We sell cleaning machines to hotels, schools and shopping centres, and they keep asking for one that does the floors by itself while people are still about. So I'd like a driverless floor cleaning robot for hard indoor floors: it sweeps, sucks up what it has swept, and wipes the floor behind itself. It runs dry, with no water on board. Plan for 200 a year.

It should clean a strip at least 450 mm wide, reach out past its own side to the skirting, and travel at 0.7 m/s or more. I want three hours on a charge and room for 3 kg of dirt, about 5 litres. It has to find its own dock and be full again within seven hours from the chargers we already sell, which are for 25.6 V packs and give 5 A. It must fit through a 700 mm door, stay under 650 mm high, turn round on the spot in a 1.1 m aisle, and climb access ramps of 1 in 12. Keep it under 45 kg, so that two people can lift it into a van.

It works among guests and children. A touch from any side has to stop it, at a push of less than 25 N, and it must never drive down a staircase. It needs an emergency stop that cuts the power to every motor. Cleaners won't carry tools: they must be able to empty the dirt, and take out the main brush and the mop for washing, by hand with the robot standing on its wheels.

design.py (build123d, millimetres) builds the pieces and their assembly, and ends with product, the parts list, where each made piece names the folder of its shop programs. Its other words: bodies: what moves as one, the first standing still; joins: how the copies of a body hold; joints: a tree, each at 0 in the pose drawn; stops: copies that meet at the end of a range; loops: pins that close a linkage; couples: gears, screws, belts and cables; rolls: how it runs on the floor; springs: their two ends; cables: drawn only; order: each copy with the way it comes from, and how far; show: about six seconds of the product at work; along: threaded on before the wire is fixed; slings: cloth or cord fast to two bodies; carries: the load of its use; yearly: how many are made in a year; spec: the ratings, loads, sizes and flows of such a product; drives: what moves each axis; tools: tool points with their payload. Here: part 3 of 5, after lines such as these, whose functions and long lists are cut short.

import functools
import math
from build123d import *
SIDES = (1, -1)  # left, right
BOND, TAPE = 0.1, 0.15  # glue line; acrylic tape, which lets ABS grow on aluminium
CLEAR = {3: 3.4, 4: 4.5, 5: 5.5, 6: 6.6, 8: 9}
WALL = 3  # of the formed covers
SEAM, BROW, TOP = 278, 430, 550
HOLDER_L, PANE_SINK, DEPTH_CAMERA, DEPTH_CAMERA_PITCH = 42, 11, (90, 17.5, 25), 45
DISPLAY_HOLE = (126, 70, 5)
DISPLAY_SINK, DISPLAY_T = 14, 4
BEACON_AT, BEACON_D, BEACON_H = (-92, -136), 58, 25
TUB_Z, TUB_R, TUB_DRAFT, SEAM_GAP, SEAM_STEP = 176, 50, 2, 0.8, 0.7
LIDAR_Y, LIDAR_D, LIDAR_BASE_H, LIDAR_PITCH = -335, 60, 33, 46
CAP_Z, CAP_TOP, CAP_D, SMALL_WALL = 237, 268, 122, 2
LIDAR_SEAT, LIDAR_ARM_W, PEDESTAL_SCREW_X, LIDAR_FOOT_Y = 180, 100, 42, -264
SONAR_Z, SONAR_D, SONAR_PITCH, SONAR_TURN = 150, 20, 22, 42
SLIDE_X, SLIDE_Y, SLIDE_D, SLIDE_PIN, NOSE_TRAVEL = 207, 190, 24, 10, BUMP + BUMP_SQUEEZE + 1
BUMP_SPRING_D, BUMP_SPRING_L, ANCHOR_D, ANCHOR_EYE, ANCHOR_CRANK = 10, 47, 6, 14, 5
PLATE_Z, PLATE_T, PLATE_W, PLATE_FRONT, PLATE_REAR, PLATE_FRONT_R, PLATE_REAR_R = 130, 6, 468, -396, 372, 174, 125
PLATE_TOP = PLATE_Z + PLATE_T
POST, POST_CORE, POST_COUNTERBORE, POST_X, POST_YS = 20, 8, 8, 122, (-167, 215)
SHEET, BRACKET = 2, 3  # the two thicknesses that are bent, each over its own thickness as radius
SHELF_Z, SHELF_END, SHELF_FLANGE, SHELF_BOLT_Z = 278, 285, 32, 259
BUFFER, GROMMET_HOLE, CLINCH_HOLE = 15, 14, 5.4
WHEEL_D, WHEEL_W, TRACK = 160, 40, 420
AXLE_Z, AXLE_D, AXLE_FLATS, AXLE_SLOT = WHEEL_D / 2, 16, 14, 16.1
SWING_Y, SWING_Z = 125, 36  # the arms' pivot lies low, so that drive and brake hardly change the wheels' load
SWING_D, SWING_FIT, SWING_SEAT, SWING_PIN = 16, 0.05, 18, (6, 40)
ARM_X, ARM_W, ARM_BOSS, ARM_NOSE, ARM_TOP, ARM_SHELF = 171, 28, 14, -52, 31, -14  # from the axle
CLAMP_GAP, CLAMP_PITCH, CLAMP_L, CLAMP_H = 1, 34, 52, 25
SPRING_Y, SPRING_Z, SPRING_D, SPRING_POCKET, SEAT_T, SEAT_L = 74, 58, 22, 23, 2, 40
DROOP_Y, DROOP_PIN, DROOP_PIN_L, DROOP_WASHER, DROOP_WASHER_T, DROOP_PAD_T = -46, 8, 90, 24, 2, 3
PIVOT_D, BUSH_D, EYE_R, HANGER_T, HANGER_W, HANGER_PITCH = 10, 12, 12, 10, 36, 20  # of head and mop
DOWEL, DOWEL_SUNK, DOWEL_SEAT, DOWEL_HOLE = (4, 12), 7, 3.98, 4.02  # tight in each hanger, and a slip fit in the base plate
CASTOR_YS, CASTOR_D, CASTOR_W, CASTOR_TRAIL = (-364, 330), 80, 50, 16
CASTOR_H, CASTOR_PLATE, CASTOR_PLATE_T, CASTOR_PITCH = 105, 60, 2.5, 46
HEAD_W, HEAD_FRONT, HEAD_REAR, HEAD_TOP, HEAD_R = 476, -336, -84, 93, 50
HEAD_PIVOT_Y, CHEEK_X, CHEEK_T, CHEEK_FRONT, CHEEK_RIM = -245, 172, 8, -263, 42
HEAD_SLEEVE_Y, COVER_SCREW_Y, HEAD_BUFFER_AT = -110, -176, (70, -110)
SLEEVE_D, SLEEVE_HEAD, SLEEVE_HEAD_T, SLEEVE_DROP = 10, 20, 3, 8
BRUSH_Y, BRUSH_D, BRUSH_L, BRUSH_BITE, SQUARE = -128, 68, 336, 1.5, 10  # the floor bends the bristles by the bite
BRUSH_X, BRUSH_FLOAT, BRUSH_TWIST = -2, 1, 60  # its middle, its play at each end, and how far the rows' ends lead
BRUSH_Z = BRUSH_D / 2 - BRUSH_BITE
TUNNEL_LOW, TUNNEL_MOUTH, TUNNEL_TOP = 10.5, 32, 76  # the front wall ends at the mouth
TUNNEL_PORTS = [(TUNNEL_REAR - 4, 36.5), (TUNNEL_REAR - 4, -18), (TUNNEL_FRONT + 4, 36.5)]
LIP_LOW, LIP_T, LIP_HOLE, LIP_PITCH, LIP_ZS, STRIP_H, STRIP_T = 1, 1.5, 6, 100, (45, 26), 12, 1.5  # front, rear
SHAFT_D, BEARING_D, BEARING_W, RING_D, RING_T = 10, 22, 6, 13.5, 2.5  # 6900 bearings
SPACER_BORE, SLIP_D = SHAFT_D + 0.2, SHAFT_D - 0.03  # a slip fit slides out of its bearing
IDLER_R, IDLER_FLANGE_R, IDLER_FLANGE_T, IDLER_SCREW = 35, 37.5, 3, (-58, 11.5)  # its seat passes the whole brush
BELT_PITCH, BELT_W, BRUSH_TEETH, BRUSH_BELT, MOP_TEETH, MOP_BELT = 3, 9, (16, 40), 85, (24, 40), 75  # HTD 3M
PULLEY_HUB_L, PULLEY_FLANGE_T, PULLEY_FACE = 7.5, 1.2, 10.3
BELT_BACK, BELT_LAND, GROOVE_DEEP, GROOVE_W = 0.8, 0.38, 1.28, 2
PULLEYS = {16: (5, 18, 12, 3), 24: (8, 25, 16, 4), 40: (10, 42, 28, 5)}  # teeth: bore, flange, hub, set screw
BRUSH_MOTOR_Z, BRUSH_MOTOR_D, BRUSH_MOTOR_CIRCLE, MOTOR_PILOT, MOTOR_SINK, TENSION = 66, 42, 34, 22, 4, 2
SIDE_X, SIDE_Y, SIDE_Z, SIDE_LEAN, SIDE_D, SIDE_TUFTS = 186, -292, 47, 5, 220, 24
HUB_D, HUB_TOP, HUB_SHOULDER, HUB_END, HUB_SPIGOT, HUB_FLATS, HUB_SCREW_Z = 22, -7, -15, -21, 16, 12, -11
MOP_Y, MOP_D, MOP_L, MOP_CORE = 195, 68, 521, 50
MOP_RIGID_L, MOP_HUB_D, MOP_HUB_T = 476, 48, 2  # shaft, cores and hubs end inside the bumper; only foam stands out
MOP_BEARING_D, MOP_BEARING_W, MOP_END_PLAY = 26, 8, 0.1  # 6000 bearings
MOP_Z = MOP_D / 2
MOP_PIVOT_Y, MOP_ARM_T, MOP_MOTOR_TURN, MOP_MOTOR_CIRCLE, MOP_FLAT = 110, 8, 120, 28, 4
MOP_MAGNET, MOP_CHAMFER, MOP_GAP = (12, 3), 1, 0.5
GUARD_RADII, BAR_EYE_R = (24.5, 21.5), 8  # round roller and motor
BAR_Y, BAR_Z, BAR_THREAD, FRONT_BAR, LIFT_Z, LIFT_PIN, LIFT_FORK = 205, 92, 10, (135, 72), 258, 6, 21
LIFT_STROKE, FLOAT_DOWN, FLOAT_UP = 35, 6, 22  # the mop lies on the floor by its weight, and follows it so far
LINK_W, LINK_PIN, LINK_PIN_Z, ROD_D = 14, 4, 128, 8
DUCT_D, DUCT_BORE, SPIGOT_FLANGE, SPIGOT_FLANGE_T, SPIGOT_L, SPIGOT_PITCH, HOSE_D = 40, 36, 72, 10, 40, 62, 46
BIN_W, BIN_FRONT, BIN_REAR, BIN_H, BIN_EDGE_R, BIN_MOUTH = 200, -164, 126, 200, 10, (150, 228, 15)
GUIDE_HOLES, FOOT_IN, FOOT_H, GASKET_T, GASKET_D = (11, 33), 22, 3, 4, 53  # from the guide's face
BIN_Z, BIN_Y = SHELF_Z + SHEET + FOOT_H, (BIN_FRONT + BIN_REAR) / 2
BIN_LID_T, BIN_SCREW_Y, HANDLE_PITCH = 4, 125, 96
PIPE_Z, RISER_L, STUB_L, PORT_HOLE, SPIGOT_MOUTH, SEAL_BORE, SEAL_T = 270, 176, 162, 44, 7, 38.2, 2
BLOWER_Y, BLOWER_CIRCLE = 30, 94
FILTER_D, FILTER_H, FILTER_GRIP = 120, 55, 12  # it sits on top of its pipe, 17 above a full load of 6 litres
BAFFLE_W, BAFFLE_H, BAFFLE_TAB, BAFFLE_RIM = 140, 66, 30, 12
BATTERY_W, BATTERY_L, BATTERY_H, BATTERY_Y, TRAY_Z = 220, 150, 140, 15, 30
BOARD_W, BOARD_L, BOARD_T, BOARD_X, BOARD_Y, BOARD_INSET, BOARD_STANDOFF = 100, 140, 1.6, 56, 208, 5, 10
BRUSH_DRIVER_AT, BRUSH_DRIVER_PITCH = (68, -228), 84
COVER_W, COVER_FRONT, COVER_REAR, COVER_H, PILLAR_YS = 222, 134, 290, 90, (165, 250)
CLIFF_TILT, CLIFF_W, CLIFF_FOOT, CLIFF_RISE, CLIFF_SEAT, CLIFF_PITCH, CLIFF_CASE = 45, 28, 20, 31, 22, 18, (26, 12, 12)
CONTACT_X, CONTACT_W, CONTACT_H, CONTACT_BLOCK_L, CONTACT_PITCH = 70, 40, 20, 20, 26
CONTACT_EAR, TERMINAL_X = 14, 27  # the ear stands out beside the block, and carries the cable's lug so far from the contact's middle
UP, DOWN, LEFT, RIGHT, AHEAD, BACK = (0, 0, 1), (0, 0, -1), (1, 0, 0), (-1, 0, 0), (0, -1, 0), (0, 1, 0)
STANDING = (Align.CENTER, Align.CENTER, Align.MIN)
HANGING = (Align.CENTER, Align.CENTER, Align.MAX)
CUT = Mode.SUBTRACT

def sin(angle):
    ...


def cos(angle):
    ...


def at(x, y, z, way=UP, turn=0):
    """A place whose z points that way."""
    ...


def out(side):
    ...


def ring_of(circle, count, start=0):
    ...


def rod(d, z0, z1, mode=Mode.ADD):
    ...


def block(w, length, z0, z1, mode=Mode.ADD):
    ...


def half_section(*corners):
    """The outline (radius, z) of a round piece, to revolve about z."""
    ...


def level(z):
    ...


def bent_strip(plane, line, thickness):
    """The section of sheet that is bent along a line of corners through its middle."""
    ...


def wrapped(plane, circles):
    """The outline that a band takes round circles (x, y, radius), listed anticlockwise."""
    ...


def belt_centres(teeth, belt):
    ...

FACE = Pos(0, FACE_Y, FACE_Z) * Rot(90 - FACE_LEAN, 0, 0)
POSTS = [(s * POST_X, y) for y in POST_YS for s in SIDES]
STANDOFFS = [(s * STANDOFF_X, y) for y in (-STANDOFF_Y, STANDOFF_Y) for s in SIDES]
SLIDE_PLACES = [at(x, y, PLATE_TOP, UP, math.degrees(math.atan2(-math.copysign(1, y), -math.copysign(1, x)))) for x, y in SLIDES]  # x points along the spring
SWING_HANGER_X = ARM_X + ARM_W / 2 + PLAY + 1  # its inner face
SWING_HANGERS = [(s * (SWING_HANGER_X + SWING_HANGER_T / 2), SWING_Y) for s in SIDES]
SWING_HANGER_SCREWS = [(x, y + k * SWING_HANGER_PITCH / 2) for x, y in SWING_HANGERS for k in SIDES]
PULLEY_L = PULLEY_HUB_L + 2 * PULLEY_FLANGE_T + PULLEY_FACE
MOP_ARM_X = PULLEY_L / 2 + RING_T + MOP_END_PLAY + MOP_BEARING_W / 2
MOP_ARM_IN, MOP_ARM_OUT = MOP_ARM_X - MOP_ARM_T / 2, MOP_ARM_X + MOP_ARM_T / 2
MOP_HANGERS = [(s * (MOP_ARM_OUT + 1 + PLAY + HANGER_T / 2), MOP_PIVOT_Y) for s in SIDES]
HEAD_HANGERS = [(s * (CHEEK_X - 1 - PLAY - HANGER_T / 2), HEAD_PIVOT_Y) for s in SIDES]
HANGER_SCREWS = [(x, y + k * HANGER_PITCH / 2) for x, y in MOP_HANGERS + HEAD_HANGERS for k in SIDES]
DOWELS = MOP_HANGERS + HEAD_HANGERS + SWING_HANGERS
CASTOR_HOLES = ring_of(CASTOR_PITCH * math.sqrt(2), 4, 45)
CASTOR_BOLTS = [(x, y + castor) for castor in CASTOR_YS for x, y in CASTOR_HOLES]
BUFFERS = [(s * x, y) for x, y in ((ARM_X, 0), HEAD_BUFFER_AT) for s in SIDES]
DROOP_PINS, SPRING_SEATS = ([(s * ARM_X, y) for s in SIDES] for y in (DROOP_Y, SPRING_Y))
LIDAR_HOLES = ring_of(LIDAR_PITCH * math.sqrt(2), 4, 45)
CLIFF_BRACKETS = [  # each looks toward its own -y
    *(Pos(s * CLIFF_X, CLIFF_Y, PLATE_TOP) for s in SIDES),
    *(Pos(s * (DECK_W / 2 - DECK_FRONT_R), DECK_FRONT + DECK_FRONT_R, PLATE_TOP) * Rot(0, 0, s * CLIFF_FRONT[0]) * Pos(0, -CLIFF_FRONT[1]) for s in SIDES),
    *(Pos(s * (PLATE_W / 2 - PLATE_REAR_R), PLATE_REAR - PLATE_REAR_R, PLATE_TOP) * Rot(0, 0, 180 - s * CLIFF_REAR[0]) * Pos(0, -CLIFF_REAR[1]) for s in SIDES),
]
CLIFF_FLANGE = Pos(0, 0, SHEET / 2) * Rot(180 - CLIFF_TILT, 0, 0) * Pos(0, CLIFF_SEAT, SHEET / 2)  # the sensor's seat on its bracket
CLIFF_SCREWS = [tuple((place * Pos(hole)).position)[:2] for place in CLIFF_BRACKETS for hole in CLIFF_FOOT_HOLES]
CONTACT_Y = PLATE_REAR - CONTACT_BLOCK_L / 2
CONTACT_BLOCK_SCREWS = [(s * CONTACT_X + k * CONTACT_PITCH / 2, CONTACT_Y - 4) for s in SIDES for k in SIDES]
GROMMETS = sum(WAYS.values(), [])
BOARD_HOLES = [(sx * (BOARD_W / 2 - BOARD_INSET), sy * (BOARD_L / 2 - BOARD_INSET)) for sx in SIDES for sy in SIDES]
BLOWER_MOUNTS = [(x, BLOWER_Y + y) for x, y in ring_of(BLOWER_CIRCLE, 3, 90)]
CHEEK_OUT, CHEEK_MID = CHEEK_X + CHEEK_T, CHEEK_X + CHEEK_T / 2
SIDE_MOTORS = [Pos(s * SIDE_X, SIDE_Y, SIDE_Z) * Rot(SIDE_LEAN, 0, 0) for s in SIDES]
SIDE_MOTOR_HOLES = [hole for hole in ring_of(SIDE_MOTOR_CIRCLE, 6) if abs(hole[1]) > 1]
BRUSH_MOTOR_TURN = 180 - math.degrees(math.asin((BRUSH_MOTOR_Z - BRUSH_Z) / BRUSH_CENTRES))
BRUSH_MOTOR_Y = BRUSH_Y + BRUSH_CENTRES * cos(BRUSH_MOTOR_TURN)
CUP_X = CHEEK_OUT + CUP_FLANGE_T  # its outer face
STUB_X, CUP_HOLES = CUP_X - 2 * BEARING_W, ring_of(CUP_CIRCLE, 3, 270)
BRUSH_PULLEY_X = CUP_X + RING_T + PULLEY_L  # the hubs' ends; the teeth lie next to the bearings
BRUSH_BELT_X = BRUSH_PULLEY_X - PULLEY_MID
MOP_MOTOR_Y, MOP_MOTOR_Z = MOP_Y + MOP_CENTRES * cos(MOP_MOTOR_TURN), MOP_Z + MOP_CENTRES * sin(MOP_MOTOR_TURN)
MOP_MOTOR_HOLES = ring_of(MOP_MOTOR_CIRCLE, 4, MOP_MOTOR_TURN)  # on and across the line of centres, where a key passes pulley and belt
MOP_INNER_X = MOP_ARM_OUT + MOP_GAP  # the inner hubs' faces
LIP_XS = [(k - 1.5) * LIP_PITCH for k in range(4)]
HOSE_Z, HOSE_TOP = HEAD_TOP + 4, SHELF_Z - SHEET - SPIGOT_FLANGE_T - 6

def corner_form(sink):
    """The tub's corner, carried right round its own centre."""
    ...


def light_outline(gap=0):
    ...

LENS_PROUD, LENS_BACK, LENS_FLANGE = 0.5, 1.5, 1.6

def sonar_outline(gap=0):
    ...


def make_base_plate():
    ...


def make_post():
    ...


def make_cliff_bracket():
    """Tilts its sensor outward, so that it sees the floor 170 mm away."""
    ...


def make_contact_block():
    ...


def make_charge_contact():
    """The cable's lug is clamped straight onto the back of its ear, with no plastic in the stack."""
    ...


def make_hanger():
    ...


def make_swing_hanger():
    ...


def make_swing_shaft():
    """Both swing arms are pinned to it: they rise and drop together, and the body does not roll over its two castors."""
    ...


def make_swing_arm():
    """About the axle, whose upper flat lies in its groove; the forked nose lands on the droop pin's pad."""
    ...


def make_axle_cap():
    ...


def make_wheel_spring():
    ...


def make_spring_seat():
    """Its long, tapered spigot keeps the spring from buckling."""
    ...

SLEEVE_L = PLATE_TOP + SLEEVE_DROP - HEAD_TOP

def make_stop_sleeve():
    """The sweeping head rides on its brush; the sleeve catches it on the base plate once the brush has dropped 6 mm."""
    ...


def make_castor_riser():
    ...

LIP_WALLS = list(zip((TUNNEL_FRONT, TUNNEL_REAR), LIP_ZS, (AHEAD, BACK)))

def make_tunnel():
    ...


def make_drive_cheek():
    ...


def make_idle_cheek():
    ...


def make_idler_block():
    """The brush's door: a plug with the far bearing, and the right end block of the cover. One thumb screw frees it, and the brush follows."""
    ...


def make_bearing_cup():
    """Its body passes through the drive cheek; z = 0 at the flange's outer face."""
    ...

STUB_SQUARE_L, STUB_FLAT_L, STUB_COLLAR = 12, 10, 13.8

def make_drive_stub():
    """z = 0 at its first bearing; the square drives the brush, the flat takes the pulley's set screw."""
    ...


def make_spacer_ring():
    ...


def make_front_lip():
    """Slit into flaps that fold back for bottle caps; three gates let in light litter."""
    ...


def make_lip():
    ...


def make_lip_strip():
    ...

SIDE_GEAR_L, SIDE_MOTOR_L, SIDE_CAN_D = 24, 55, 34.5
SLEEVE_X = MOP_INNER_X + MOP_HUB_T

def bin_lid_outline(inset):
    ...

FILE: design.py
def make_bin_baffle():
    """Hangs on the handle's screws between riser and filter, and turns the dirt down into the bin."""
    wall, roof, end = -HANDLE_PITCH / 2 - BAFFLE_RIM, -SHEET / 2, HANDLE_PITCH / 2 + BAFFLE_RIM
    with BuildPart() as baffle:
        extrude(bent_strip(Plane.YZ, [(wall, -BAFFLE_H), (wall, roof), (end, roof)], SHEET), BAFFLE_W / 2, both=True)
        with BuildSketch():
            with Locations(*[(s * (BAFFLE_W + BAFFLE_TAB) / 2, wall + 2 * BAFFLE_RIM) for s in SIDES]):
                RectangleRounded(BAFFLE_W, 2 * HANDLE_PITCH, 5, align=(Align.CENTER, Align.MIN))
            with GridLocations(0, HANDLE_PITCH, 1, 2):
                Circle(CLEAR[4] / 2)
        extrude(amount=-SHEET, mode=CUT)
    return baffle.part


def make_bin_gasket():
    with BuildPart() as gasket:
        with BuildSketch():
            add(bin_lid_outline(2))
            RectangleRounded(BIN_MOUTH[0] + 2, BIN_MOUTH[1] + 2, BIN_MOUTH[2], mode=CUT)
            with GridLocations(0, 2 * BIN_SCREW_Y, 1, 2):
                Circle(6, mode=CUT)
        extrude(amount=-GASKET_T)
    return gasket.part


def make_port_gasket():
    with BuildPart() as gasket:
        rod(GASKET_D, 0, GASKET_T)
        rod(PORT_HOLE, 0, GASKET_T, CUT)
    return gasket.part


def make_pipe_seal():
    """A lip round each of the bin's pipes, which seals wherever suction draws the bin's floor."""
    with BuildPart() as seal:
        rod(GASKET_D, 0, SEAL_T)
        rod(SEAL_BORE, 0, SEAL_T, CUT)
    return seal.part


# ================================================================ Circuit boards


def board():
    with BuildPart() as laminate:
        with BuildSketch():
            Rectangle(BOARD_W, BOARD_L)
            with Locations(*BOARD_HOLES):
                Circle(1.6, mode=CUT)
        extrude(amount=BOARD_T)
    return laminate.part


def make_control_board():
    return board()


def make_power_board():
    return board()


# ================================================================ Standard parts

CAP_HEADS = {3: (5.5, 2.5), 4: (7, 3), 5: (8.5, 4), 6: (10, 5), 8: (13, 6)}  # diameter, key
NUTS = {3: (5.5, 2.4, 4), 4: (7, 3.2, 5), 5: (8, 4.7, 6.2), 6: (10, 5.2, 7), 8: (13, 6.8, 9.2)}  # flats, height, height with insert
SHOULDER_SCREWS = {5: (4, 8, 9, 4), 6: (5, 9.5, 10, 4.5), 8: (6, 11, 13, 5.5), 10: (8, 13, 16, 7)}  # thread, its length, head, its height


def hexagon(flats, z0, z1, mode=Mode.ADD):
    with BuildSketch(level(z0)) as outline:
        RegularPolygon(flats / 2, 6, major_radius=False)
    extrude(outline.sketch, z1 - z0, mode=mode)


@functools.cache
def ring(d, bore, length):
    with BuildPart() as piece:
        rod(d, 0, length)
        rod(bore, 0, length, CUT)
    return piece.part


@functools.cache
def cap_screw(m, length):
    with BuildPart() as screw:
        rod(CAP_HEADS[m][0], 0, m)
        rod(m, 0, -length)
        hexagon(CAP_HEADS[m][1], m / 2, m, CUT)
    return screw.part


@functools.cache
def button_screw(m, length):
    with BuildPart() as screw:
        revolve(half_section((0, -length), (m / 2, -length), (m / 2, 0), (0.95 * m, 0), (0.95 * m, 0.08 * m), (0.75 * m, 0.35 * m), (0.4 * m, 0.55 * m), (0, 0.55 * m)))
        hexagon(0.6 * m, 0.2 * m, m, CUT)
    return screw.part


@functools.cache
def flat_screw(m, length):
    with BuildPart() as screw:
        revolve(half_section((0, -length), (m / 2, -length), (m / 2, -0.62 * m), (1.12 * m, 0), (0, 0)))
        hexagon(0.6 * m, -0.4 * m, 0, CUT)
    return screw.part


@functools.cache
def set_screw(m, length):
    with BuildPart() as screw:
        rod(m, 0, -length)
        hexagon(m / 2, -m / 2, 0, CUT)
    return screw.part


@functools.cache
def shoulder_screw(d, length):
    """The shoulder's end lies on z = 0."""
    m, thread_l, head, head_h = SHOULDER_SCREWS[d]
    with BuildPart() as screw:
        rod(m, 0, -thread_l)
        rod(d - 0.03, 0, length)
        rod(head, length, length + head_h)
        hexagon(d / 2, length + head_h / 2, length + head_h, CUT)
    return screw.part


@functools.cache
def nut(m, insert=True):
    flats, high, with_insert = NUTS[m]
    with BuildPart() as piece:
        hexagon(flats, 0, high)
        if insert:
            rod(0.94 * flats, high, with_insert)
        rod(m, 0, with_insert, CUT)
    return piece.part


def make_droop_nut():
    with BuildPart() as piece:
        hexagon(NUTS[6][0], 0, 3.2)
        rod(6, 0, 3.2, CUT)
    return piece.part


SPRING_WASHER = (7.6, 4.1, 0.9)  # DIN 127 B, pressed flat
LUG_W, LUG_T, LUG_END, LUG_TUBE, LUG_BARREL = 8, 1.6, 14, 4.2, 7


def make_charge_lug():
    """A crimped ring terminal; its palm lies on z = 0, and the wire leaves toward +x."""
    with BuildPart() as lug:
        with BuildSketch():
            Circle(LUG_W / 2)
            with Locations((LUG_W / 4, 0)):
                Rectangle(LUG_W / 2 + 0.2, LUG_W)
            Circle(4.3 / 2, mode=CUT)
        extrude(amount=LUG_T)
        for x, w, high, r in ((LUG_W / 2, LUG_W, LUG_T, 0.3), (LUG_END - LUG_BARREL, LUG_TUBE, LUG_TUBE, LUG_TUBE / 2 - 0.02)):
            with BuildSketch(Plane.YZ.offset(x)):
                RectangleRounded(w, high, r, align=(Align.CENTER, Align.MIN))
        loft()
        with Locations(at(LUG_END, 0, LUG_TUBE / 2, LEFT)):
            rod(LUG_TUBE, 0, -LUG_BARREL)
            rod(2.6, 0, -LUG_BARREL, CUT)
    return lug.part


def make_clinch_nut():
    with BuildPart() as piece:
        rod(7.9, 0, 2)
        rod(5.4, 0, -0.9)
        rod(4, -1, 2, CUT)
    return piece.part


def make_insert():
    with BuildPart() as piece:
        rod(4, 0, -4)
        rod(3, 0, -4, CUT)
    return piece.part


def make_rivet_nut():
    with BuildPart() as piece:
        rod(11, 0, GASKET_T - 1)
        rod(5.9, 0, -10)
        rod(4.7, GASKET_T, -5.5, CUT)
        rod(4, 0, -10, CUT)
    return piece.part


def thumb_screw(length):
    with BuildPart() as screw:
        rod(4, 0, -length)
        rod(8, 0, 6)
        rod(16, 6, 9.5)
    return screw.part


@functools.cache
def disc(d, length):
    """A magnet or a dowel."""
    with BuildPart() as piece:
        rod(d, 0, length)
    return piece.part


SPRING_PINS = {4: (0.8, 0.75, 0.48), 6: (1.2, 1.3, 0.72)}  # ISO 8752: wall, tapered ends and fitted slit


@functools.cache
def spring_pin(d, length):
    """Below z = 0, as its hole closes it; free, it is 0.4 or more larger. The slit lies in the line of the load."""
    wall, taper, slit = SPRING_PINS[d]
    with BuildPart() as pin:
        with Locations((0, 0, -length / 2)):
            Cylinder(d / 2, length)
            chamfer(pin.edges().filter_by(GeomType.CIRCLE), taper, wall / 2)
            Cylinder(d / 2 - wall, length, mode=CUT)
        with Locations((0, -d / 2)):
            block(slit, d, 0, -length, CUT)
    return pin.part


ANCHOR_STUD, ANCHOR_TAB, ANCHOR_HOLE, HOOK_SEAT = 6, 2, 2.5, 0.45  # the hook's wire lies so far off the hole's centre


@functools.cache
def make_spring_anchor():
    with BuildPart() as anchor:
        rod(4, 0, -ANCHOR_STUD)
        rod(ANCHOR_D, 0, ANCHOR_EYE - 4)
        block(ANCHOR_TAB, ANCHOR_D - 0.5, 0, ANCHOR_EYE + ANCHOR_HOLE)
        with Locations(at(0, 0, ANCHOR_EYE - HOOK_SEAT, LEFT)):
            rod(ANCHOR_HOLE, -ANCHOR_D, ANCHOR_D, CUT)
    return anchor.part


def make_spring_post():
    """Its eye points toward -x."""
    with BuildPart() as post:
        rod(4, 0, -ANCHOR_STUD)
        rod(ANCHOR_D, 0, ANCHOR_EYE + ANCHOR_TAB)
        with BuildSketch(level(ANCHOR_EYE)):
            Rectangle(ANCHOR_CRANK + ANCHOR_HOLE, ANCHOR_D - 0.5, align=(Align.MAX, Align.CENTER))
            with Locations((HOOK_SEAT - ANCHOR_CRANK, 0)):
                Circle(ANCHOR_HOLE / 2, mode=CUT)
        extrude(amount=ANCHOR_TAB / 2, both=True)
    return post.part


def make_cover_pillar():
    with BuildPart() as pillar:
        hexagon(7, 0, COVER_H)
        with Locations(at(0, 0, 0, DOWN), at(0, 0, COVER_H)):
            rod(4, 0, -10, CUT)
    return pillar.part


def make_tub_standoff():
    with BuildPart() as standoff:
        hexagon(7, 0, TUB_Z - PLATE_TOP)
        rod(4, 0, -8)
        rod(4, TUB_Z - PLATE_TOP - 10, TUB_Z - PLATE_TOP, CUT)
    return standoff.part


def make_bush():
    with BuildPart() as bush:
        rod(18, 0, 1)
        rod(BUSH_D, 0, -6)
        rod(PIVOT_D + 0.06, 1, -6, CUT)
    return bush.part


def make_swing_bush():
    with BuildPart() as bush:
        rod(24, 0, 1)
        rod(SWING_SEAT, 0, -11)
        rod(SWING_D + 0.04, 1, -11, CUT)
    return bush.part


def make_buffer_stud():
    with BuildPart() as stud:
        rod(BUFFER - 0.6, 0, 1.5)
        rod(4, 0, -10)
    return stud.part


def make_bump_rubber():
    with BuildPart() as rubber:
        rod(BUFFER, 1.5, BUFFER)
    return rubber.part


def make_buffer_rubber():
    with BuildPart() as rubber:
        rod(BUFFER, 1.5, BUFFER - 1.5)
        rod(6.3, BUFFER - 5, BUFFER, CUT)
    return rubber.part


def make_buffer_nut():
    with BuildPart() as plate:
        rod(BUFFER - 0.6, BUFFER - 1.5, BUFFER)
        rod(6.3, BUFFER - 5, BUFFER)
        rod(4, BUFFER - 4, BUFFER, CUT)
    return plate.part


def make_grommet():
    with BuildPart() as grommet:
        rod(GROMMET_HOLE + 1.6, -1.5, 0)
        rod(GROMMET_HOLE, 0, PLATE_T)
        rod(GROMMET_HOLE + 4, PLATE_T, PLATE_T + 1.5)
        rod(GROMMET_HOLE - 4, -2, 2 * PLATE_T, CUT)
    return grommet.part


def make_foot():
    with BuildPart() as foot:
        Cone(4.2, 5, FOOT_H, align=HANGING)
    return foot.part


@functools.cache
def pulley(teeth):
    """HTD 3M; the hub's end lies on z = 0, its set screw along x."""
    bore, flange, hub, m = PULLEYS[teeth]
    tip = teeth * BELT_PITCH / math.tau - BELT_LAND
    with BuildPart() as piece:
        with BuildSketch(level(PULLEY_HUB_L + PULLEY_FLANGE_T)):
            Circle(tip)
            with PolarLocations(tip, teeth):
                Rectangle(2 * GROOVE_DEEP, GROOVE_W, mode=CUT)
        extrude(amount=PULLEY_FACE)
        rod(hub, 0, PULLEY_HUB_L)
        with Locations((0, 0, PULLEY_HUB_L), (0, 0, PULLEY_L - PULLEY_FLANGE_T)):
            rod(flange, 0, PULLEY_FLANGE_T)
        rod(bore, 0, PULLEY_L, CUT)
        with Locations(at(0, 0, PULLEY_HUB_L / 2, LEFT)):
            rod(m, 0, hub, CUT)
    return piece.part


def toothed_belt(teeth, count):
    """Round the large pulley at the origin and the small one on +x."""
    small, large = (n * BELT_PITCH / math.tau for n in teeth)
    centres = belt_centres(teeth, count)
    loop = lambda rise: wrapped(Plane.XY, [(0, 0, large + rise), (centres, 0, small + rise)])
    pitch_line = loop(0).wire()
    with BuildSketch() as outline:
        add(loop(BELT_BACK))
        add(loop(-BELT_LAND), mode=CUT)
        with Locations(*[Location(pitch_line @ (k / count), math.degrees(math.atan2(*tuple(pitch_line % (k / count))[1::-1]))) for k in range(count)]):
            Polygon((-0.85, 0), (0.85, 0), (0.5, BELT_LAND + 1.1), (-0.5, BELT_LAND + 1.1), align=None)
    with BuildPart() as belt:
        extrude(outline.sketch, BELT_W / 2, both=True)
    return belt.part


# ================================================================ Bought units

RIM_D, STATOR_D, LEVER_L = 124, 104, 90  # hub motor
AXLE_IN, AXLE_SHOULDER = ARM_X - ARM_W / 2 - TRACK / 2, ARM_X + ARM_W / 2 - TRACK / 2  # from the wheel's middle


def make_hub_motor_stator():
    with BuildPart() as stator:
        rod(AXLE_D, AXLE_IN, WHEEL_W / 2 - 4)
        with GridLocations(0, 2 * AXLE_FLATS, 1, 2):
            block(AXLE_D, AXLE_FLATS, AXLE_IN, AXLE_SHOULDER, CUT)
        rod(22, AXLE_SHOULDER, 0.8 - WHEEL_W / 2)
        # The lever that frees the brake by hand ends behind the tyre; it is drawn fixed
        extrude(wrapped(level(AXLE_SHOULDER + 1), [(0, 0, 15), (LEVER_L, 0, 5)]), 3)
        with BuildSketch() as laminations:
            Circle(STATOR_D / 2)
            with PolarLocations(STATOR_D / 2 - 7, 18):
                Rectangle(16, 3, mode=CUT)
        extrude(laminations.sketch, 11, both=True)
        rod(8, AXLE_IN, AXLE_SHOULDER, CUT)  # the lead leaves through the axle
    return stator.part


def make_hub_motor_rotor():
    half = WHEEL_W / 2 - 1
    with BuildPart() as rotor:
        revolve(half_section((0, half + 1), (16, half + 1), (20, half - 2), (52, half - 2), (54, half), (RIM_D / 2, half), (RIM_D / 2, -half), (0, -half)))
        rod(STATOR_D + 1, -11.2, 11.2, CUT)
        rod(AXLE_D + 0.06, -half, half - 2, CUT)
    return rotor.part


def make_tyre():
    with BuildPart() as tyre:
        rod(WHEEL_D, -WHEEL_W / 2, WHEEL_W / 2)
        fillet(tyre.edges().filter_by(GeomType.CIRCLE), 8)
        rod(RIM_D, -WHEEL_W, WHEEL_W, CUT)
    return tyre.part


RACE_D, RACE_H, FORK_T, CASTOR_AXLE = 48, 11, 3, 8
CASTOR_RIM, CASTOR_HUB, CASTOR_DISH, AXLE_CAP_D = 60, 34, 3, 20


def make_castor_plate():
    with BuildPart() as plate:
        with BuildSketch():
            RectangleRounded(CASTOR_PLATE, CASTOR_PLATE, 5)
            with Locations(*CASTOR_HOLES):
                Circle(CLEAR[6] / 2, mode=CUT)
        extrude(amount=-CASTOR_PLATE_T)
        rod(RACE_D, 0, 0.1 - RACE_H)
        rod(12, 0, -RACE_H - FORK_T - 0.1)  # king pin
        rod(20, -RACE_H - FORK_T - 0.1, -RACE_H - FORK_T - 3)
    return plate.part


def make_castor_fork():
    """z = 0 at the top of the castor's plate; the wheel trails toward +y."""
    axle, half = CASTOR_D / 2 - CASTOR_H, CASTOR_W / 2 + 0.3
    with BuildPart() as fork:
        extrude(wrapped(Plane.YZ, [(CASTOR_TRAIL, axle, 16), (21, -RACE_H - 15, 5), (10, -RACE_H - 4, 4), (-12, -RACE_H - 4, 4), (-14, -RACE_H - 12, 4)]), half + FORK_T, both=True)
        rod(RACE_D, -RACE_H, -RACE_H - FORK_T)
        block(2 * half, 2 * CASTOR_D, -RACE_H - FORK_T, -CASTOR_H, CUT)
        rod(12.1, 0, -RACE_H - FORK_T, CUT)
        with Locations(at(0, CASTOR_TRAIL, axle, LEFT)):
            rod(CASTOR_AXLE, -half, half)
            for side in SIDES:
                rod(AXLE_CAP_D, side * half, side * (half + FORK_T + 3))
        fillet([edge for end in (0, -1) for edge in fork.edges().group_by(Axis.X)[end]], 2)
    return fork.part


def make_castor_wheel():
    with BuildPart() as wheel:
        rod(CASTOR_D, -CASTOR_W / 2, CASTOR_W / 2)
        fillet(wheel.edges().filter_by(GeomType.CIRCLE), 7)
        with BuildSketch(*[level(s * CASTOR_W / 2) for s in SIDES]):  # dished between hub and rim
            Circle(CASTOR_RIM / 2)
            Circle(CASTOR_HUB / 2, mode=CUT)
        extrude(amount=CASTOR_DISH, both=True, mode=CUT)
        rod(CASTOR_AXLE + 0.1, -CASTOR_W, CASTOR_W, CUT)
    return wheel.part


def motor_case(steps, pilot, shaft, holes):
    """The face lies on z = 0 and the case, in steps of (diameter, depth), behind it; M3 holes."""
    with BuildPart() as case:
        for d, depth in steps:
            rod(d, 0, -depth)
        rod(pilot[0], 0, pilot[1])
        rod(shaft + 0.06, pilot[1], -MOTOR_SHAFT_IN, CUT)
        with Locations(*holes):
            rod(3, 0, -7, CUT)
    return case.part


def motor_shaft(d, length, flat, thread_l=0):
    with BuildPart() as shaft:
        rod(d, 0.1 - MOTOR_SHAFT_IN, length)
        if thread_l:
            rod(3, length - thread_l, length, CUT)
        with Locations((flat + d / 2, 0)):
            block(d, d, 7, length, CUT)
    return shaft.part


MOTOR_SHAFT_IN, BRUSH_MOTOR_L, MOP_MOTOR_L = 15, 80, 96.5
BRUSH_SHAFT, SIDE_SHAFT, MOP_MOTOR_SHAFT = (5, 30, 2), (6, -HUB_END, 2.5), (8, 28, 3)  # diameter, length, radius of the flat
SIDE_SHAFT_THREAD = 8
BRUSH_MOTOR_HOLES = ring_of(BRUSH_MOTOR_CIRCLE, 4, 45)
SIDE_GEAR_HOLES = [(y, x) for x, y in SIDE_MOTOR_HOLES]


def make_brush_motor():
    return motor_case([(BRUSH_MOTOR_D, BRUSH_MOTOR_L)], (MOTOR_PILOT, 2), BRUSH_SHAFT[0], BRUSH_MOTOR_HOLES)


def make_side_motor():
    return motor_case([(37, SIDE_GEAR_L), (SIDE_CAN_D, SIDE_MOTOR_L)], (12, 6), SIDE_SHAFT[0], SIDE_GEAR_HOLES)


def make_mop_motor():
    return motor_case([(36, 39.5), (35.8, MOP_MOTOR_L)], (MOTOR_PILOT, 2.5), MOP_MOTOR_SHAFT[0], MOP_MOTOR_HOLES)


def make_main_brush():
    """Six rows of bristles in a vee, which screw the dirt toward the hose; a square socket at +z and a journal at -z."""
    half, shoulder = BRUSH_L / 2, BRUSH_FLOAT - CHEEK_X - BRUSH_X
    with BuildSketch() as rows:
        Circle(BRUSH_D / 4)
        with PolarLocations(BRUSH_Z / 2, 6):
            Rectangle(BRUSH_Z - 0.2, 4)
    with BuildPart() as brush:
        add(Solid.extrude_linear_with_rotation(rows.face(), (0, 0, 0), (0, 0, half), -BRUSH_TWIST))
        mirror(about=Plane.XY)
        block(SQUARE + 0.1, SQUARE + 0.1, half, half - STUB_SQUARE_L - 1, CUT)
        rod(RING_D, -half, shoulder)
        rod(SLIP_D, shoulder, shoulder - BEARING_W - 2 * BRUSH_FLOAT)
    return brush.part


DOME_TOP, DOME_RIM, DOME_LOW, DOME_D, DOME_FLOOR = -8, -23, -27, 64, 2.4  # its foot stays 19 mm above the floor
TUFT_ROOT_Z, TUFT_ROOT, TUFT_TIP = -15, (5, 5), (13, 3)


def dome():
    return half_section((0, HUB_SHOULDER - 0.2), (HUB_D / 2 + 0.5, HUB_SHOULDER - 0.2), (HUB_D / 2 + 0.5, DOME_TOP), (DOME_D / 2 - 8, DOME_TOP), (DOME_D / 2, DOME_RIM), (HUB_D / 2, DOME_LOW), (0, DOME_LOW))


@functools.cache
def make_side_brush():
    """About the gear motor's face: the dome in which the tufts are set, with its screw sunk in its foot."""
    with BuildPart() as brush:
        revolve(dome())
        with BuildSketch(level(HUB_SHOULDER)):
            Circle(HUB_SPIGOT / 2 + 0.1)
            Rectangle(HUB_FLATS + 0.1, HUB_D, mode=Mode.INTERSECT)
        extrude(amount=HUB_END - HUB_SHOULDER, mode=CUT)
        rod(CLEAR[3], HUB_END, DOME_LOW, CUT)
        rod(8, HUB_END - DOME_FLOOR, DOME_LOW, CUT)
    return brush.part


@functools.cache
def make_bristles():
    """The front tufts sweep the floor."""
    tip_z = (SIDE_D / 2 * sin(SIDE_LEAN) - SIDE_Z) / cos(SIDE_LEAN) + TUFT_TIP[1] / 2 + 0.1
    with BuildPart() as tuft:
        for radius, z, size in ((DOME_D / 2 - 10, TUFT_ROOT_Z, TUFT_ROOT), (SIDE_D / 2, tip_z, TUFT_TIP)):
            with BuildSketch(Plane.YZ.offset(radius)):
                with Locations((0, z)):
                    Rectangle(*size)
        loft()
    with BuildPart() as bristles:
        rod(DOME_D - 3, TUFT_ROOT_Z - 3, TUFT_ROOT_Z + 1)
        with PolarLocations(0, SIDE_TUFTS):
            add(tuft.part)
        revolve(dome(), mode=CUT)
        rod(HUB_D + 2, DOME_LOW, 0, CUT)
    return bristles.part


ACTUATOR_W, ACTUATOR_L, ROD_TIP = LIFT_FORK - 0.4, 79, 5


def make_actuator_case():
    """About its upper pin; the motor lies beside the screw."""
    with BuildPart() as case:
        with Locations(at(0, 0, 0, LEFT)):
            rod(14, -ACTUATOR_W / 2, ACTUATOR_W / 2)
        block(ACTUATOR_W, 14, 0, -12)
        block(ACTUATOR_W - 2, 18, -10, -ACTUATOR_L)
        with Locations((0, -17)):
            rod(ACTUATOR_W - 0.6, -10, -75)
        rod(ROD_D + 0.1, -ACTUATOR_L, -13, CUT)
        with Locations(at(0, 0, 0, LEFT)):
            rod(LIFT_PIN + 0.06, -LIFT_FORK, LIFT_FORK, CUT)
    return case.part


def make_actuator_rod():
    """About the cross hole in its end."""
    with BuildPart() as piece:
        rod(ROD_D, -ROD_TIP, LIFT_Z - LINK_PIN_Z - 14 - LIFT_STROKE)
        with Locations(at(0, 0, 0, LEFT)):
            rod(LINK_PIN, -ROD_D, ROD_D, CUT)
    return piece.part


PAD_FROM, PAD_ARC = -125, 115


def make_mop_pad():
    """Wipes the strip between the rollers; about their axis, it lies round the foot of the arms."""
    half = [(r, SLEEVE_X - MOP_GAP) for r in (GUARD_RADII[0] + BOND, MOP_D / 2)]
    with BuildPart() as pad:
        revolve(half_section(*half, *[(r, -z) for r, z in half[::-1]]), revolution_arc=PAD_ARC)
    return pad.part


CUFF_L = 24


def make_hose():
    """Wire-wound stretch hose, between its cuffs."""
    r, bore, length = HOSE_D / 2, DUCT_D / 2 + 0.5, HOSE_TOP - HOSE_Z - 2 * CUFF_L
    with BuildPart() as hose:
        revolve(half_section((bore, 0), *[(r - 1.5 * (k % 2), k * length / 24) for k in range(25)], (bore, length)))
    return hose.part


def make_hose_clip():
    with BuildPart() as clip:
        rod(HOSE_D + 1.4, -4.5, 4.5)
        with Locations(at(HOSE_D / 2 + 4, 0, 0, BACK)):
            rod(8, -9, 9)
        rod(HOSE_D, -5, 5, CUT)
    return clip.part


BLOWER_Z, BLOWER_D, BLOWER_H, OUTLET_D, OUTLET_DROP, OUTLET_END = SHELF_Z - SHEET - BUFFER, 108, 55, 34, 34, 76


def make_blower():
    neck = BUFFER - GASKET_T + 1
    with BuildPart() as blower:
        rod(BLOWER_D, 0, -BLOWER_H)
        fillet(blower.edges().group_by(Axis.Z)[0], 12)
        rod(50, -BLOWER_H, -BLOWER_H - 16)
        rod(GASKET_D, 0, neck)
        with Locations(at(0, 0, -OUTLET_DROP, LEFT)):
            rod(OUTLET_D, 0, OUTLET_END)
            rod(OUTLET_D - 4, 0, OUTLET_END, CUT)
        rod(PORT_HOLE, neck, -OUTLET_DROP, CUT)
        with Locations(*ring_of(BLOWER_CIRCLE, 3, 90)):
            rod(4, 0, -12, CUT)
    return blower.part


FILTER_SEAL_D, FILTER_CAP_T, PLEATS, PLEAT_DEEP = 50, 5, 48, 28


def make_filter():
    """Pleated cartridge of 0.12 square metres, pushed onto the bin's pipe up to a shoulder."""
    radii = [FILTER_D / 2 - 1, FILTER_D / 2 - 1 - PLEAT_DEEP] * PLEATS
    with BuildPart() as cartridge:
        with BuildSketch(level(FILTER_CAP_T)):
            Polygon(*[(r * cos(k * 180 / PLEATS), r * sin(k * 180 / PLEATS)) for k, r in enumerate(radii)], align=None)
        extrude(amount=FILTER_H - 2 * FILTER_CAP_T)
        rod(FILTER_D, 0, FILTER_CAP_T)
        rod(FILTER_D, FILTER_H - FILTER_CAP_T, FILTER_H)
        rod(FILTER_SEAL_D, 0, FILTER_GRIP, CUT)
        rod(DUCT_BORE, 0, FILTER_H - FILTER_CAP_T, CUT)
        rod(2 * radii[1] - 4, FILTER_GRIP + 3, FILTER_H - FILTER_CAP_T, CUT)
    return cartridge.part


def make_handle():
    with BuildPart() as handle:
        with BuildLine(Plane.YZ) as path:
            FilletPolyline((-HANDLE_PITCH / 2, 0), (-HANDLE_PITCH / 2, 28), (HANDLE_PITCH / 2, 28), (HANDLE_PITCH / 2, 0), radius=12)
        with BuildSketch():
            with Locations((0, -HANDLE_PITCH / 2)):
                Circle(5)
        sweep(path=path.line)
        with GridLocations(0, HANDLE_PITCH, 1, 2):
            rod(4, 0, 10, CUT)
    return handle.part


BATTERY_POLES = [(s * 70, 62) for s in SIDES]


def make_battery():
    with BuildPart() as battery:
        with BuildSketch():
            RectangleRounded(BATTERY_W, BATTERY_L, 6)
        extrude(amount=BATTERY_H)
        with Locations(*BATTERY_POLES):
            rod(16, BATTERY_H, BATTERY_H + 8)
    return battery.part


def sockets(places, high):
    """Keyed sockets on the top of a case."""
    for place in places:
        with Locations(place):
            block(11, 10, high - 6, high + SOCKET_H)


def eared_unit(pitch, length, high, plugs=(), m=4):
    """A case between two ears, which are screwed down."""
    with BuildPart() as unit:
        block(pitch + 3 * m, length, 0, EAR_T)
        block(pitch - 2.5 * m, length, 0, high)
        sockets(plugs, high)
        with GridLocations(pitch, 0, 2, 1):
            rod(CLEAR[m], 0, EAR_T, CUT)
    return unit.part


def finned_unit(w, length, high, plugs, holes):
    """A case with cooling fins, screwed from below."""
    with BuildPart() as unit:
        block(w, length, 0, high)
        with GridLocations(8, 0, int(w / 8) - 1, 1):
            block(4, length, high - 6, high, CUT)
        sockets(plugs, high)
        with Locations(*holes):
            rod(4, 0, 8, CUT)
    return unit.part


def row(count, pitch, y):
    return [((k - (count - 1) / 2) * pitch, y) for k in range(count)]


EAR_T, SOCKET_H = 3, 6
BATTERY_PLUG = (26, 16, row(4, 13, 0))
WHEEL_DRIVER = (86, 30, row(4, 30, 8))  # length, height, sockets
FUSE_BLOCK = (44, 30, row(2, 30, -12) + row(2, 30, 10))
MOTOR_FUSES = (44, 30, row(3, 15, -12) + row(2, 30, 10))
CONTACTOR = (44, 50, row(3, 15, 8))
COMPUTER = (112, 100, 44, row(6, 17, -42) + row(2, 40, 20))  # width, length, height, sockets
BRUSH_DRIVER = (60, 96, 26, [(15, y) for y in (-30, 0, 25)])
BRUSH_DRIVER_HOLES = [(0, s * BRUSH_DRIVER_PITCH / 2) for s in SIDES]


def make_lidar_base():
    with BuildPart() as base:
        with BuildSketch():
            RectangleRounded(LIDAR_D, LIDAR_D, 6)
        extrude(amount=LIDAR_BASE_H - SMALL_WALL)
        with Locations(*LIDAR_HOLES):
            rod(3, 0, 7, CUT)
    return base.part


def make_lidar_window():
    with BuildPart() as window:
        rod(LIDAR_D, LIDAR_BASE_H - SMALL_WALL, CAP_Z + 4 - LIDAR_SEAT)
    return window.part


def make_sonar():
    """z = 0 on the deck's face: an oval housing, on a case that is bonded behind it."""
    with BuildPart() as sonar:
        extrude(sonar_outline(-BOND), -WALL - 1)
        with BuildSketch(level(-WALL - BOND)):
            add(sonar_outline(1.5))
        extrude(amount=-7)
        with GridLocations(SONAR_PITCH, 0, 2, 1):  # the two transducers
            rod(SONAR_D - 3, -1, 0, CUT)
            rod(SONAR_D - 6, -1, 0.6)
    return sonar.part


def make_cliff_sensor():
    """Its back lies on z = 0."""
    with BuildPart() as sensor:
        block(*CLIFF_CASE[:2], 0, CLIFF_CASE[2])
        block(10, 6, CLIFF_CASE[2] - 0.5, CLIFF_CASE[2], CUT)
        with GridLocations(CLIFF_PITCH, 0, 2, 1):
            rod(3, 0, 6, CUT)
    return sensor.part


def peeping_unit(d, proud, case, depth):
    """z = 0 on a cover's face: a barrel through it, on a round case that is bonded behind it."""
    with BuildPart() as unit:
        rod(d - 2 * BOND, -WALL - 1, proud)
        fillet(unit.edges().group_by(Axis.Z)[-1], d / 8)
        rod(case, -WALL - BOND, -WALL - depth)
    return unit.part


def make_depth_camera():
    """Its back lies on z = 0."""
    w, high, depth = DEPTH_CAMERA
    with BuildPart() as camera:
        with BuildSketch():
            RectangleRounded(w, high, 4)
        extrude(amount=depth)
        with GridLocations(w / 3, 0, 3, 1):
            rod(10, depth - 1, depth, CUT)
        with Locations(*[at(s * DEPTH_CAMERA_PITCH / 2, -high / 2, depth / 2, AHEAD) for s in SIDES]):
            rod(3, 0, -6, CUT)
    return camera.part


def make_display():
    with BuildPart() as display:
        with BuildSketch():
            RectangleRounded(DISPLAY_HOLE[0] - 5, DISPLAY_HOLE[1] - 5, 3)
        extrude(amount=DISPLAY_T)
    return display.part


def make_speaker():
    with BuildPart() as speaker:
        revolve(half_section((0, -8), (12, -8), (33, 0), (39, 0), (39, -2), (35, -2), (22, -16), (22, -28), (0, -28)))
    return speaker.part


@functools.cache
def make_led_strip():
    with BuildPart() as strip:
        extrude(light_outline(-5), -45)
        add(corner_form(LENS_BACK + BOND), mode=Mode.INTERSECT)
        add(corner_form(LENS_BACK + BOND + 2.5), mode=CUT)
    return strip.part


PANEL_THREAD, PANEL_T, PANEL_NUT_D, PANEL_NUT_H = 22, 2, 29, 6  # M22 x 1.5


def make_panel_nut():
    """The fluted ring that comes with each 22 mm unit, behind a panel of the catalogue's thickness."""
    back = -PANEL_T - PANEL_NUT_H
    with BuildPart() as piece:
        rod(PANEL_NUT_D, -PANEL_T, back)
        with PolarLocations(PANEL_NUT_D / 2, 12):
            rod(PANEL_NUT_D / 10, 0, back, CUT)
        rod(PANEL_THREAD, 0, back, CUT)
    return piece.part


def make_beacon():
    with BuildPart() as beacon:
        Cone(BEACON_D / 2, BEACON_D / 2 - 2, BEACON_H, align=STANDING)
        fillet(beacon.edges().group_by(Axis.Z)[-1], 5)
        rod(PANEL_THREAD, 0, -13)
    return beacon.part


def make_stop_body():
    with BuildPart() as body:
        rod(29.5, 0, 11)
        rod(PANEL_THREAD, 0, -13)
        rod(18.3, 5, 11, CUT)
    return body.part


def make_stop_head():
    with BuildPart() as head:
        rod(40, 20, 39)
        fillet(head.edges().group_by(Axis.Z)[-1], 9)
        rod(18, 10.2, 20)
    return head.part


def make_stop_contacts():
    with BuildPart() as contacts:
        block(29.5, 29.5, -13, -19)
        block(20, 38, -19, -47)
    return contacts.part


def make_main_switch():
    with BuildPart() as switch:
        rod(25, 0, 2)
        rod(16, 2, 2.5)
        rod(PANEL_THREAD, 0, -16)
        rod(18, -16, -32)
    return switch.part


def make_charge_socket():
    """With its rubber cap on."""
    with BuildPart() as socket:
        rod(27, 0, 2.5)
        fillet(socket.edges().group_by(Axis.Z)[-1], 1)
        rod(PANEL_THREAD, 0, -16)
        rod(18, -16, -28)
    return socket.part


# ================================================================ Assembly

MOP_PIVOT_END, HEAD_PIVOT_END = MOP_HANGERS[0][0] + HANGER_T / 2, HEAD_HANGERS[0][0] - HANGER_T / 2
MOP_PIVOT_L, HEAD_PIVOT_L = math.ceil(2 * MOP_PIVOT_END), 20  # shoulders

PIVOT_ENDS = [at(-MOP_PIVOT_END, MOP_PIVOT_Y, AXLE_Z, RIGHT)] + [at(s * HEAD_PIVOT_END, HEAD_PIVOT_Y, AXLE_Z, out(-s)) for s in SIDES]
BUSHES = [at(s * MOP_ARM_OUT, MOP_PIVOT_Y, AXLE_Z, out(s)) for s in SIDES] + [at(s * CHEEK_X, HEAD_PIVOT_Y, AXLE_Z, out(-s)) for s in SIDES]
WHEELS = [at(s * TRACK / 2, 0, AXLE_Z, out(s)) for s in SIDES]
DROOP_Z = PLATE_Z - DROOP_PIN_L
SLEEVES = [Pos(s * CHEEK_MID, HEAD_SLEEVE_Y, HEAD_TOP) for s in SIDES]
CONTACT_BOLTS = [(s * CONTACT_X + k * CONTACT_PITCH / 4, PLATE_Z - CONTACT_H / 2) for s in SIDES for k in SIDES]
CONTACTS = [at(s * CONTACT_X, PLATE_REAR, PLATE_Z - CONTACT_H / 2, BACK, 90 - 90 * s) for s in SIDES]  # their ears point outward
TERMINALS = [place * at(TERMINAL_X, 0, 0, DOWN) for place in CONTACTS]
BLOWER_BUFFERS = [Pos(x, y, BLOWER_Z) for x, y in BLOWER_MOUNTS]
SHELF_BOLTS = [(s, y) for s in SIDES for y in POST_YS]


def brush_axis(x, way=LEFT):
    return at(x, BRUSH_Y, BRUSH_Z, way)


def mop_axis(x, way=LEFT):
    return at(x, MOP_Y, MOP_Z, way)


BRUSH_MOTOR = at(CHEEK_X + MOTOR_SINK, BRUSH_MOTOR_Y, BRUSH_MOTOR_Z, LEFT)
MOP_MOTOR = at(-MOP_ARM_OUT, MOP_MOTOR_Y, MOP_MOTOR_Z, LEFT)
SIDE_GEARS = [place * at(0, 0, 0, DOWN, -90) for place in SIDE_MOTORS]
LARGE_PULLEYS = [brush_axis(BRUSH_PULLEY_X, RIGHT), mop_axis(-PULLEY_L / 2)]
BRUSH_MOTOR_PULLEY = at(BRUSH_PULLEY_X, BRUSH_MOTOR_Y, BRUSH_MOTOR_Z, RIGHT)
MOP_MOTOR_PULLEY = at(-PULLEY_L / 2, MOP_MOTOR_Y, MOP_MOTOR_Z, LEFT)
BEARINGS = [brush_axis(STUB_X), brush_axis(STUB_X + BEARING_W), brush_axis(-CHEEK_X, RIGHT)]
MOP_BEARINGS = [mop_axis(s * MOP_ARM_X - MOP_BEARING_W / 2) for s in SIDES]
LIPS = [at(0, BRUSH_Y + y, z, way, turn) for (y, z, way), turn in zip(LIP_WALLS, (0, 180))]
MOP_HUBS = [mop_axis(s * x, out(s * k)) for s in SIDES for x, k in ((MOP_INNER_X, -1), (MOP_RIGID_L / 2, 1))]
MOP_SLEEVES = [mop_axis(s * SLEEVE_X, out(s)) for s in SIDES]
CLIFF_SENSORS = [place * CLIFF_FLANGE for place in CLIFF_BRACKETS]
SLIDE_ANCHORS = [place * at(SLIDE_D / 2, 0, ANCHOR_EYE, LEFT, 90) for place in SLIDE_PLACES]
BUMP_SPRINGS = [place * Pos(0, 0, ANCHOR_EYE) for place in SLIDE_ANCHORS]
SPIGOTS = [Pos(0, BRUSH_Y, TUNNEL_TOP), at(0, BRUSH_Y, SHELF_Z - SHEET, DOWN)]
BIN_TOP = BIN_Z + BIN_H
BIN_LID_Z = BIN_TOP + GASKET_T - 1
BEACON, DISPLAY_BACK = Pos(*BEACON_AT, TOP), FACE * Pos(0, 0, -DISPLAY_SINK - TAPE - DISPLAY_T)
LIFT_PIN_X = LIFT_FORK / 2 + SHEET

if __name__ == "__main__":
    assembly = Compound(children=[
        Pos(0, 0, PLATE_Z) * make_base_plate(),  # Base plate
        *[at(x, y, PLATE_TOP, UP, 180 * (x < 0)) * make_post() for x, y in POSTS],  # Post
        *[at(x, y, PLATE_Z, DOWN) * cap_screw(5, 16) for x, y in POSTS],  # Post screw
        *[Pos(x, y, PLATE_TOP) * make_tub_standoff() for x, y in STANDOFFS],  # Tub standoff
        *[Pos(x, y, PLATE_Z) * make_grommet() for x, y in GROMMETS],  # Grommet
        *[at(x, y, PLATE_Z, DOWN) * make_buffer_stud() for x, y in BUFFERS],  # Bump stop stud
        *[at(x, y, PLATE_Z, DOWN) * make_bump_rubber() for x, y in BUFFERS],  # Bump stop rubber
        *[place * make_cliff_bracket() for place in CLIFF_BRACKETS],  # Cliff bracket
        *[Pos(x, y, PLATE_TOP + SHEET) * cap_screw(3, 8) for x, y in CLIFF_SCREWS],  # Cliff bracket screw
        *[place * make_cliff_sensor() for place in CLIFF_SENSORS],  # Cliff sensor
        *[place * at(s * CLIFF_PITCH / 2, 0, -SHEET, DOWN) * button_screw(3, 6) for place in CLIFF_SENSORS for s in SIDES],  # Cliff sensor screw
        *[Pos(s * CONTACT_X, CONTACT_Y, PLATE_Z) * make_contact_block() for s in SIDES],  # Contact block
        *[at(x, y, PLATE_Z - CONTACT_H, DOWN) * cap_screw(4, 25) for x, y in CONTACT_BLOCK_SCREWS],  # Contact block screw
        *[place * make_charge_contact() for place in CONTACTS],  # Charge contact
        *[at(x, PLATE_REAR + BRACKET, z, BACK) * flat_screw(3, 30) for x, z in CONTACT_BOLTS],  # Contact bolt
        *[at(x, PLATE_REAR - CONTACT_BLOCK_L, z, AHEAD) * nut(3) for x, z in CONTACT_BOLTS],  # Contact nut
        *[place * at(0, 0, -BRACKET, DOWN) * flat_screw(4, 12) for place in TERMINALS],  # Terminal screw
        *[place * make_charge_lug() for place in TERMINALS],  # Charge lug
        *[place * Pos(0, 0, LUG_T) * ring(*SPRING_WASHER) for place in TERMINALS],  # Terminal spring washer
        *[place * Pos(0, 0, LUG_T + SPRING_WASHER[2]) * nut(4, False) for place in TERMINALS],  # Terminal nut
        # Castors
        *[Pos(0, y, CASTOR_H) * make_castor_riser() for y in CASTOR_YS],  # Castor riser
        *[Pos(0, y, CASTOR_H) * make_castor_plate() for y in CASTOR_YS],  # Castor plate
        *[Pos(0, y, CASTOR_H) * make_castor_fork() for y in CASTOR_YS],  # Castor fork
        *[at(0, y + CASTOR_TRAIL, CASTOR_D / 2, LEFT) * make_castor_wheel() for y in CASTOR_YS],  # Castor wheel
        *[Pos(x, y, PLATE_TOP) * cap_screw(6, 40) for x, y in CASTOR_BOLTS],  # Castor bolt
        *[at(x, y, CASTOR_H - CASTOR_PLATE_T, DOWN) * nut(6, False) for x, y in CASTOR_BOLTS],  # Castor nut
        # Pivots
        *[Pos(x, y, AXLE_Z) * make_hanger() for x, y in MOP_HANGERS + HEAD_HANGERS],  # Hanger
        *[Pos(x, y, PLATE_TOP) * cap_screw(5, 16) for x, y in HANGER_SCREWS],  # Hanger screw
        *[Pos(x, y, PLATE_Z - DOWEL_SUNK) * disc(*DOWEL) for x, y in DOWELS],  # Hanger dowel
        *[place * make_bush() for place in BUSHES],  # Bush
        at(-MOP_PIVOT_END, MOP_PIVOT_Y, AXLE_Z, LEFT) * shoulder_screw(PIVOT_D, MOP_PIVOT_L),  # Mop pivot screw
        *[at(s * HEAD_PIVOT_END, HEAD_PIVOT_Y, AXLE_Z, out(s)) * shoulder_screw(PIVOT_D, HEAD_PIVOT_L) for s in SIDES],  # Head pivot screw
        *[place * ring(16, 8.4, 1.6) for place in PIVOT_ENDS],  # Pivot washer
        *[place * Pos(0, 0, 1.6) * nut(8) for place in PIVOT_ENDS],  # Pivot nut
        *[place * make_stop_sleeve() for place in SLEEVES],  # Stop sleeve
        *[place * Pos(0, 0, SLEEVE_L + SLEEVE_HEAD_T) * cap_screw(4, 65) for place in SLEEVES],  # Sleeve screw
        # Wheels
        *[Pos(x, y, SWING_Z) * make_swing_hanger() for x, y in SWING_HANGERS],  # Swing hanger
        *[Pos(x, y, PLATE_TOP) * cap_screw(6, 20) for x, y in SWING_HANGER_SCREWS],  # Swing hanger screw
        *[at(s * SWING_HANGER_X, SWING_Y, SWING_Z, out(-s)) * make_swing_bush() for s in SIDES],  # Swing bush
        at(0, SWING_Y, SWING_Z, LEFT) * make_swing_shaft(),  # Swing shaft
        *[Pos(s * ARM_X, SWING_Y, SWING_Z - ARM_BOSS + 1 + SWING_PIN[1]) * spring_pin(*SWING_PIN) for s in SIDES],  # Swing pin
        *[Pos(s * ARM_X, 0, AXLE_Z) * make_swing_arm() for s in SIDES],  # Swing arm
        *[Pos(s * ARM_X, 0, AXLE_Z) * make_axle_cap() for s in SIDES],  # Axle cap
        *[at(s * ARM_X, k * CLAMP_PITCH / 2, AXLE_Z - CLAMP_H, DOWN) * cap_screw(8, 40) for s in SIDES for k in SIDES],  # Axle bolt
        *[place * make_hub_motor_stator() for place in WHEELS],  # Hub motor stator
        *[place * make_hub_motor_rotor() for place in WHEELS],  # Hub motor rotor
        *[place * make_tyre() for place in WHEELS],  # Tyre
        *[Pos(x, y, SPRING_Z) * make_wheel_spring() for x, y in SPRING_SEATS],  # Wheel spring
        *[at(x, y, PLATE_Z, DOWN) * make_spring_seat() for x, y in SPRING_SEATS],  # Spring seat
        *[Pos(x, y, PLATE_TOP) * cap_screw(5, 16) for x, y in SPRING_SEATS],  # Spring seat screw
        *[at(x, y, PLATE_Z, DOWN) * shoulder_screw(DROOP_PIN, DROOP_PIN_L) for x, y in DROOP_PINS],  # Droop pin
        *[Pos(x, y, DROOP_Z) * ring(DROOP_WASHER, DROOP_PIN + 0.4, DROOP_WASHER_T) for x, y in DROOP_PINS],  # Droop washer
        *[Pos(x, y, DROOP_Z + DROOP_WASHER_T) * ring(DROOP_WASHER, DROOP_PIN - 0.5, DROOP_PAD_T) for x, y in DROOP_PINS],  # Droop pad
        *[Pos(x, y, PLATE_TOP) * make_droop_nut() for x, y in DROOP_PINS],  # Droop nut
        # Sweeping head
        Pos(0, BRUSH_Y, BRUSH_Z) * make_tunnel(),  # Tunnel
        Pos(CHEEK_MID, BRUSH_Y, BRUSH_Z) * make_drive_cheek(),  # Drive cheek
        Pos(-CHEEK_MID, BRUSH_Y, BRUSH_Z) * make_idle_cheek(),  # Idle cheek
        *[at(s * CHEEK_OUT, BRUSH_Y + y, BRUSH_Z + z, out(s)) * cap_screw(4, 16) for s in SIDES for y, z in TUNNEL_PORTS],  # Cheek screw
        LIPS[0] * make_front_lip(),  # Front lip
        LIPS[1] * make_lip(),  # Lip
        *[place * Pos(0, 0, LIP_T) * make_lip_strip() for place in LIPS],  # Lip strip
        *[place * Pos(x, 0, LIP_T + STRIP_T) * button_screw(3, 6) for place in LIPS for x in LIP_XS],  # Lip screw
        brush_axis(BRUSH_X) * make_main_brush(),  # Main brush
        brush_axis(STUB_X) * make_drive_stub(),  # Drive stub
        brush_axis(CUP_X, RIGHT) * make_bearing_cup(),  # Bearing cup
        *[brush_axis(CUP_X, RIGHT) * at(x, y, 0, DOWN) * flat_screw(3, 10) for x, y in CUP_HOLES],  # Cup screw
        *[place * ring(13.8, SHAFT_D, BEARING_W) for place in BEARINGS],  # Bearing inner ring
        *[place * ring(BEARING_D, 14.4, BEARING_W) for place in BEARINGS],  # Bearing outer ring
        Pos(0, 0, 0) * make_idler_block(),  # Idler block
        at(-CHEEK_OUT - IDLER_FLANGE_T, BRUSH_Y + IDLER_SCREW[0], BRUSH_Z + IDLER_SCREW[1], RIGHT) * thumb_screw(10),  # Idler screw
        *[place * make_spacer_ring() for place in (brush_axis(CUP_X), *(mop_axis(s * PULLEY_L / 2, out(s)) for s in SIDES))],  # Spacer ring
        *[place * pulley(40) for place in LARGE_PULLEYS],  # Large pulley
        *[place * at(MOP_FLAT + 8, 0, PULLEY_HUB_L / 2, LEFT) * set_screw(5, 8) for place in LARGE_PULLEYS],  # Large pulley screw
        BRUSH_MOTOR * make_brush_motor(),  # Brush motor
        BRUSH_MOTOR * motor_shaft(*BRUSH_SHAFT),  # Brush motor shaft
        *[BRUSH_MOTOR * Pos(x, y, CHEEK_T - MOTOR_SINK) * ring(7, 3.2, 0.5) for x, y in BRUSH_MOTOR_HOLES],  # Brush motor washer
        *[BRUSH_MOTOR * Pos(x, y, CHEEK_T - MOTOR_SINK + 0.5) * cap_screw(3, 10) for x, y in BRUSH_MOTOR_HOLES],  # Brush motor screw
        BRUSH_MOTOR_PULLEY * pulley(16),  # Brush motor pulley
        BRUSH_MOTOR_PULLEY * at(BRUSH_SHAFT[2] + 4, 0, PULLEY_HUB_L / 2, LEFT) * set_screw(3, 4),  # Brush pulley screw
        at(BRUSH_BELT_X, BRUSH_Y, BRUSH_Z, LEFT, BRUSH_MOTOR_TURN) * toothed_belt(BRUSH_TEETH, BRUSH_BELT),  # Brush belt
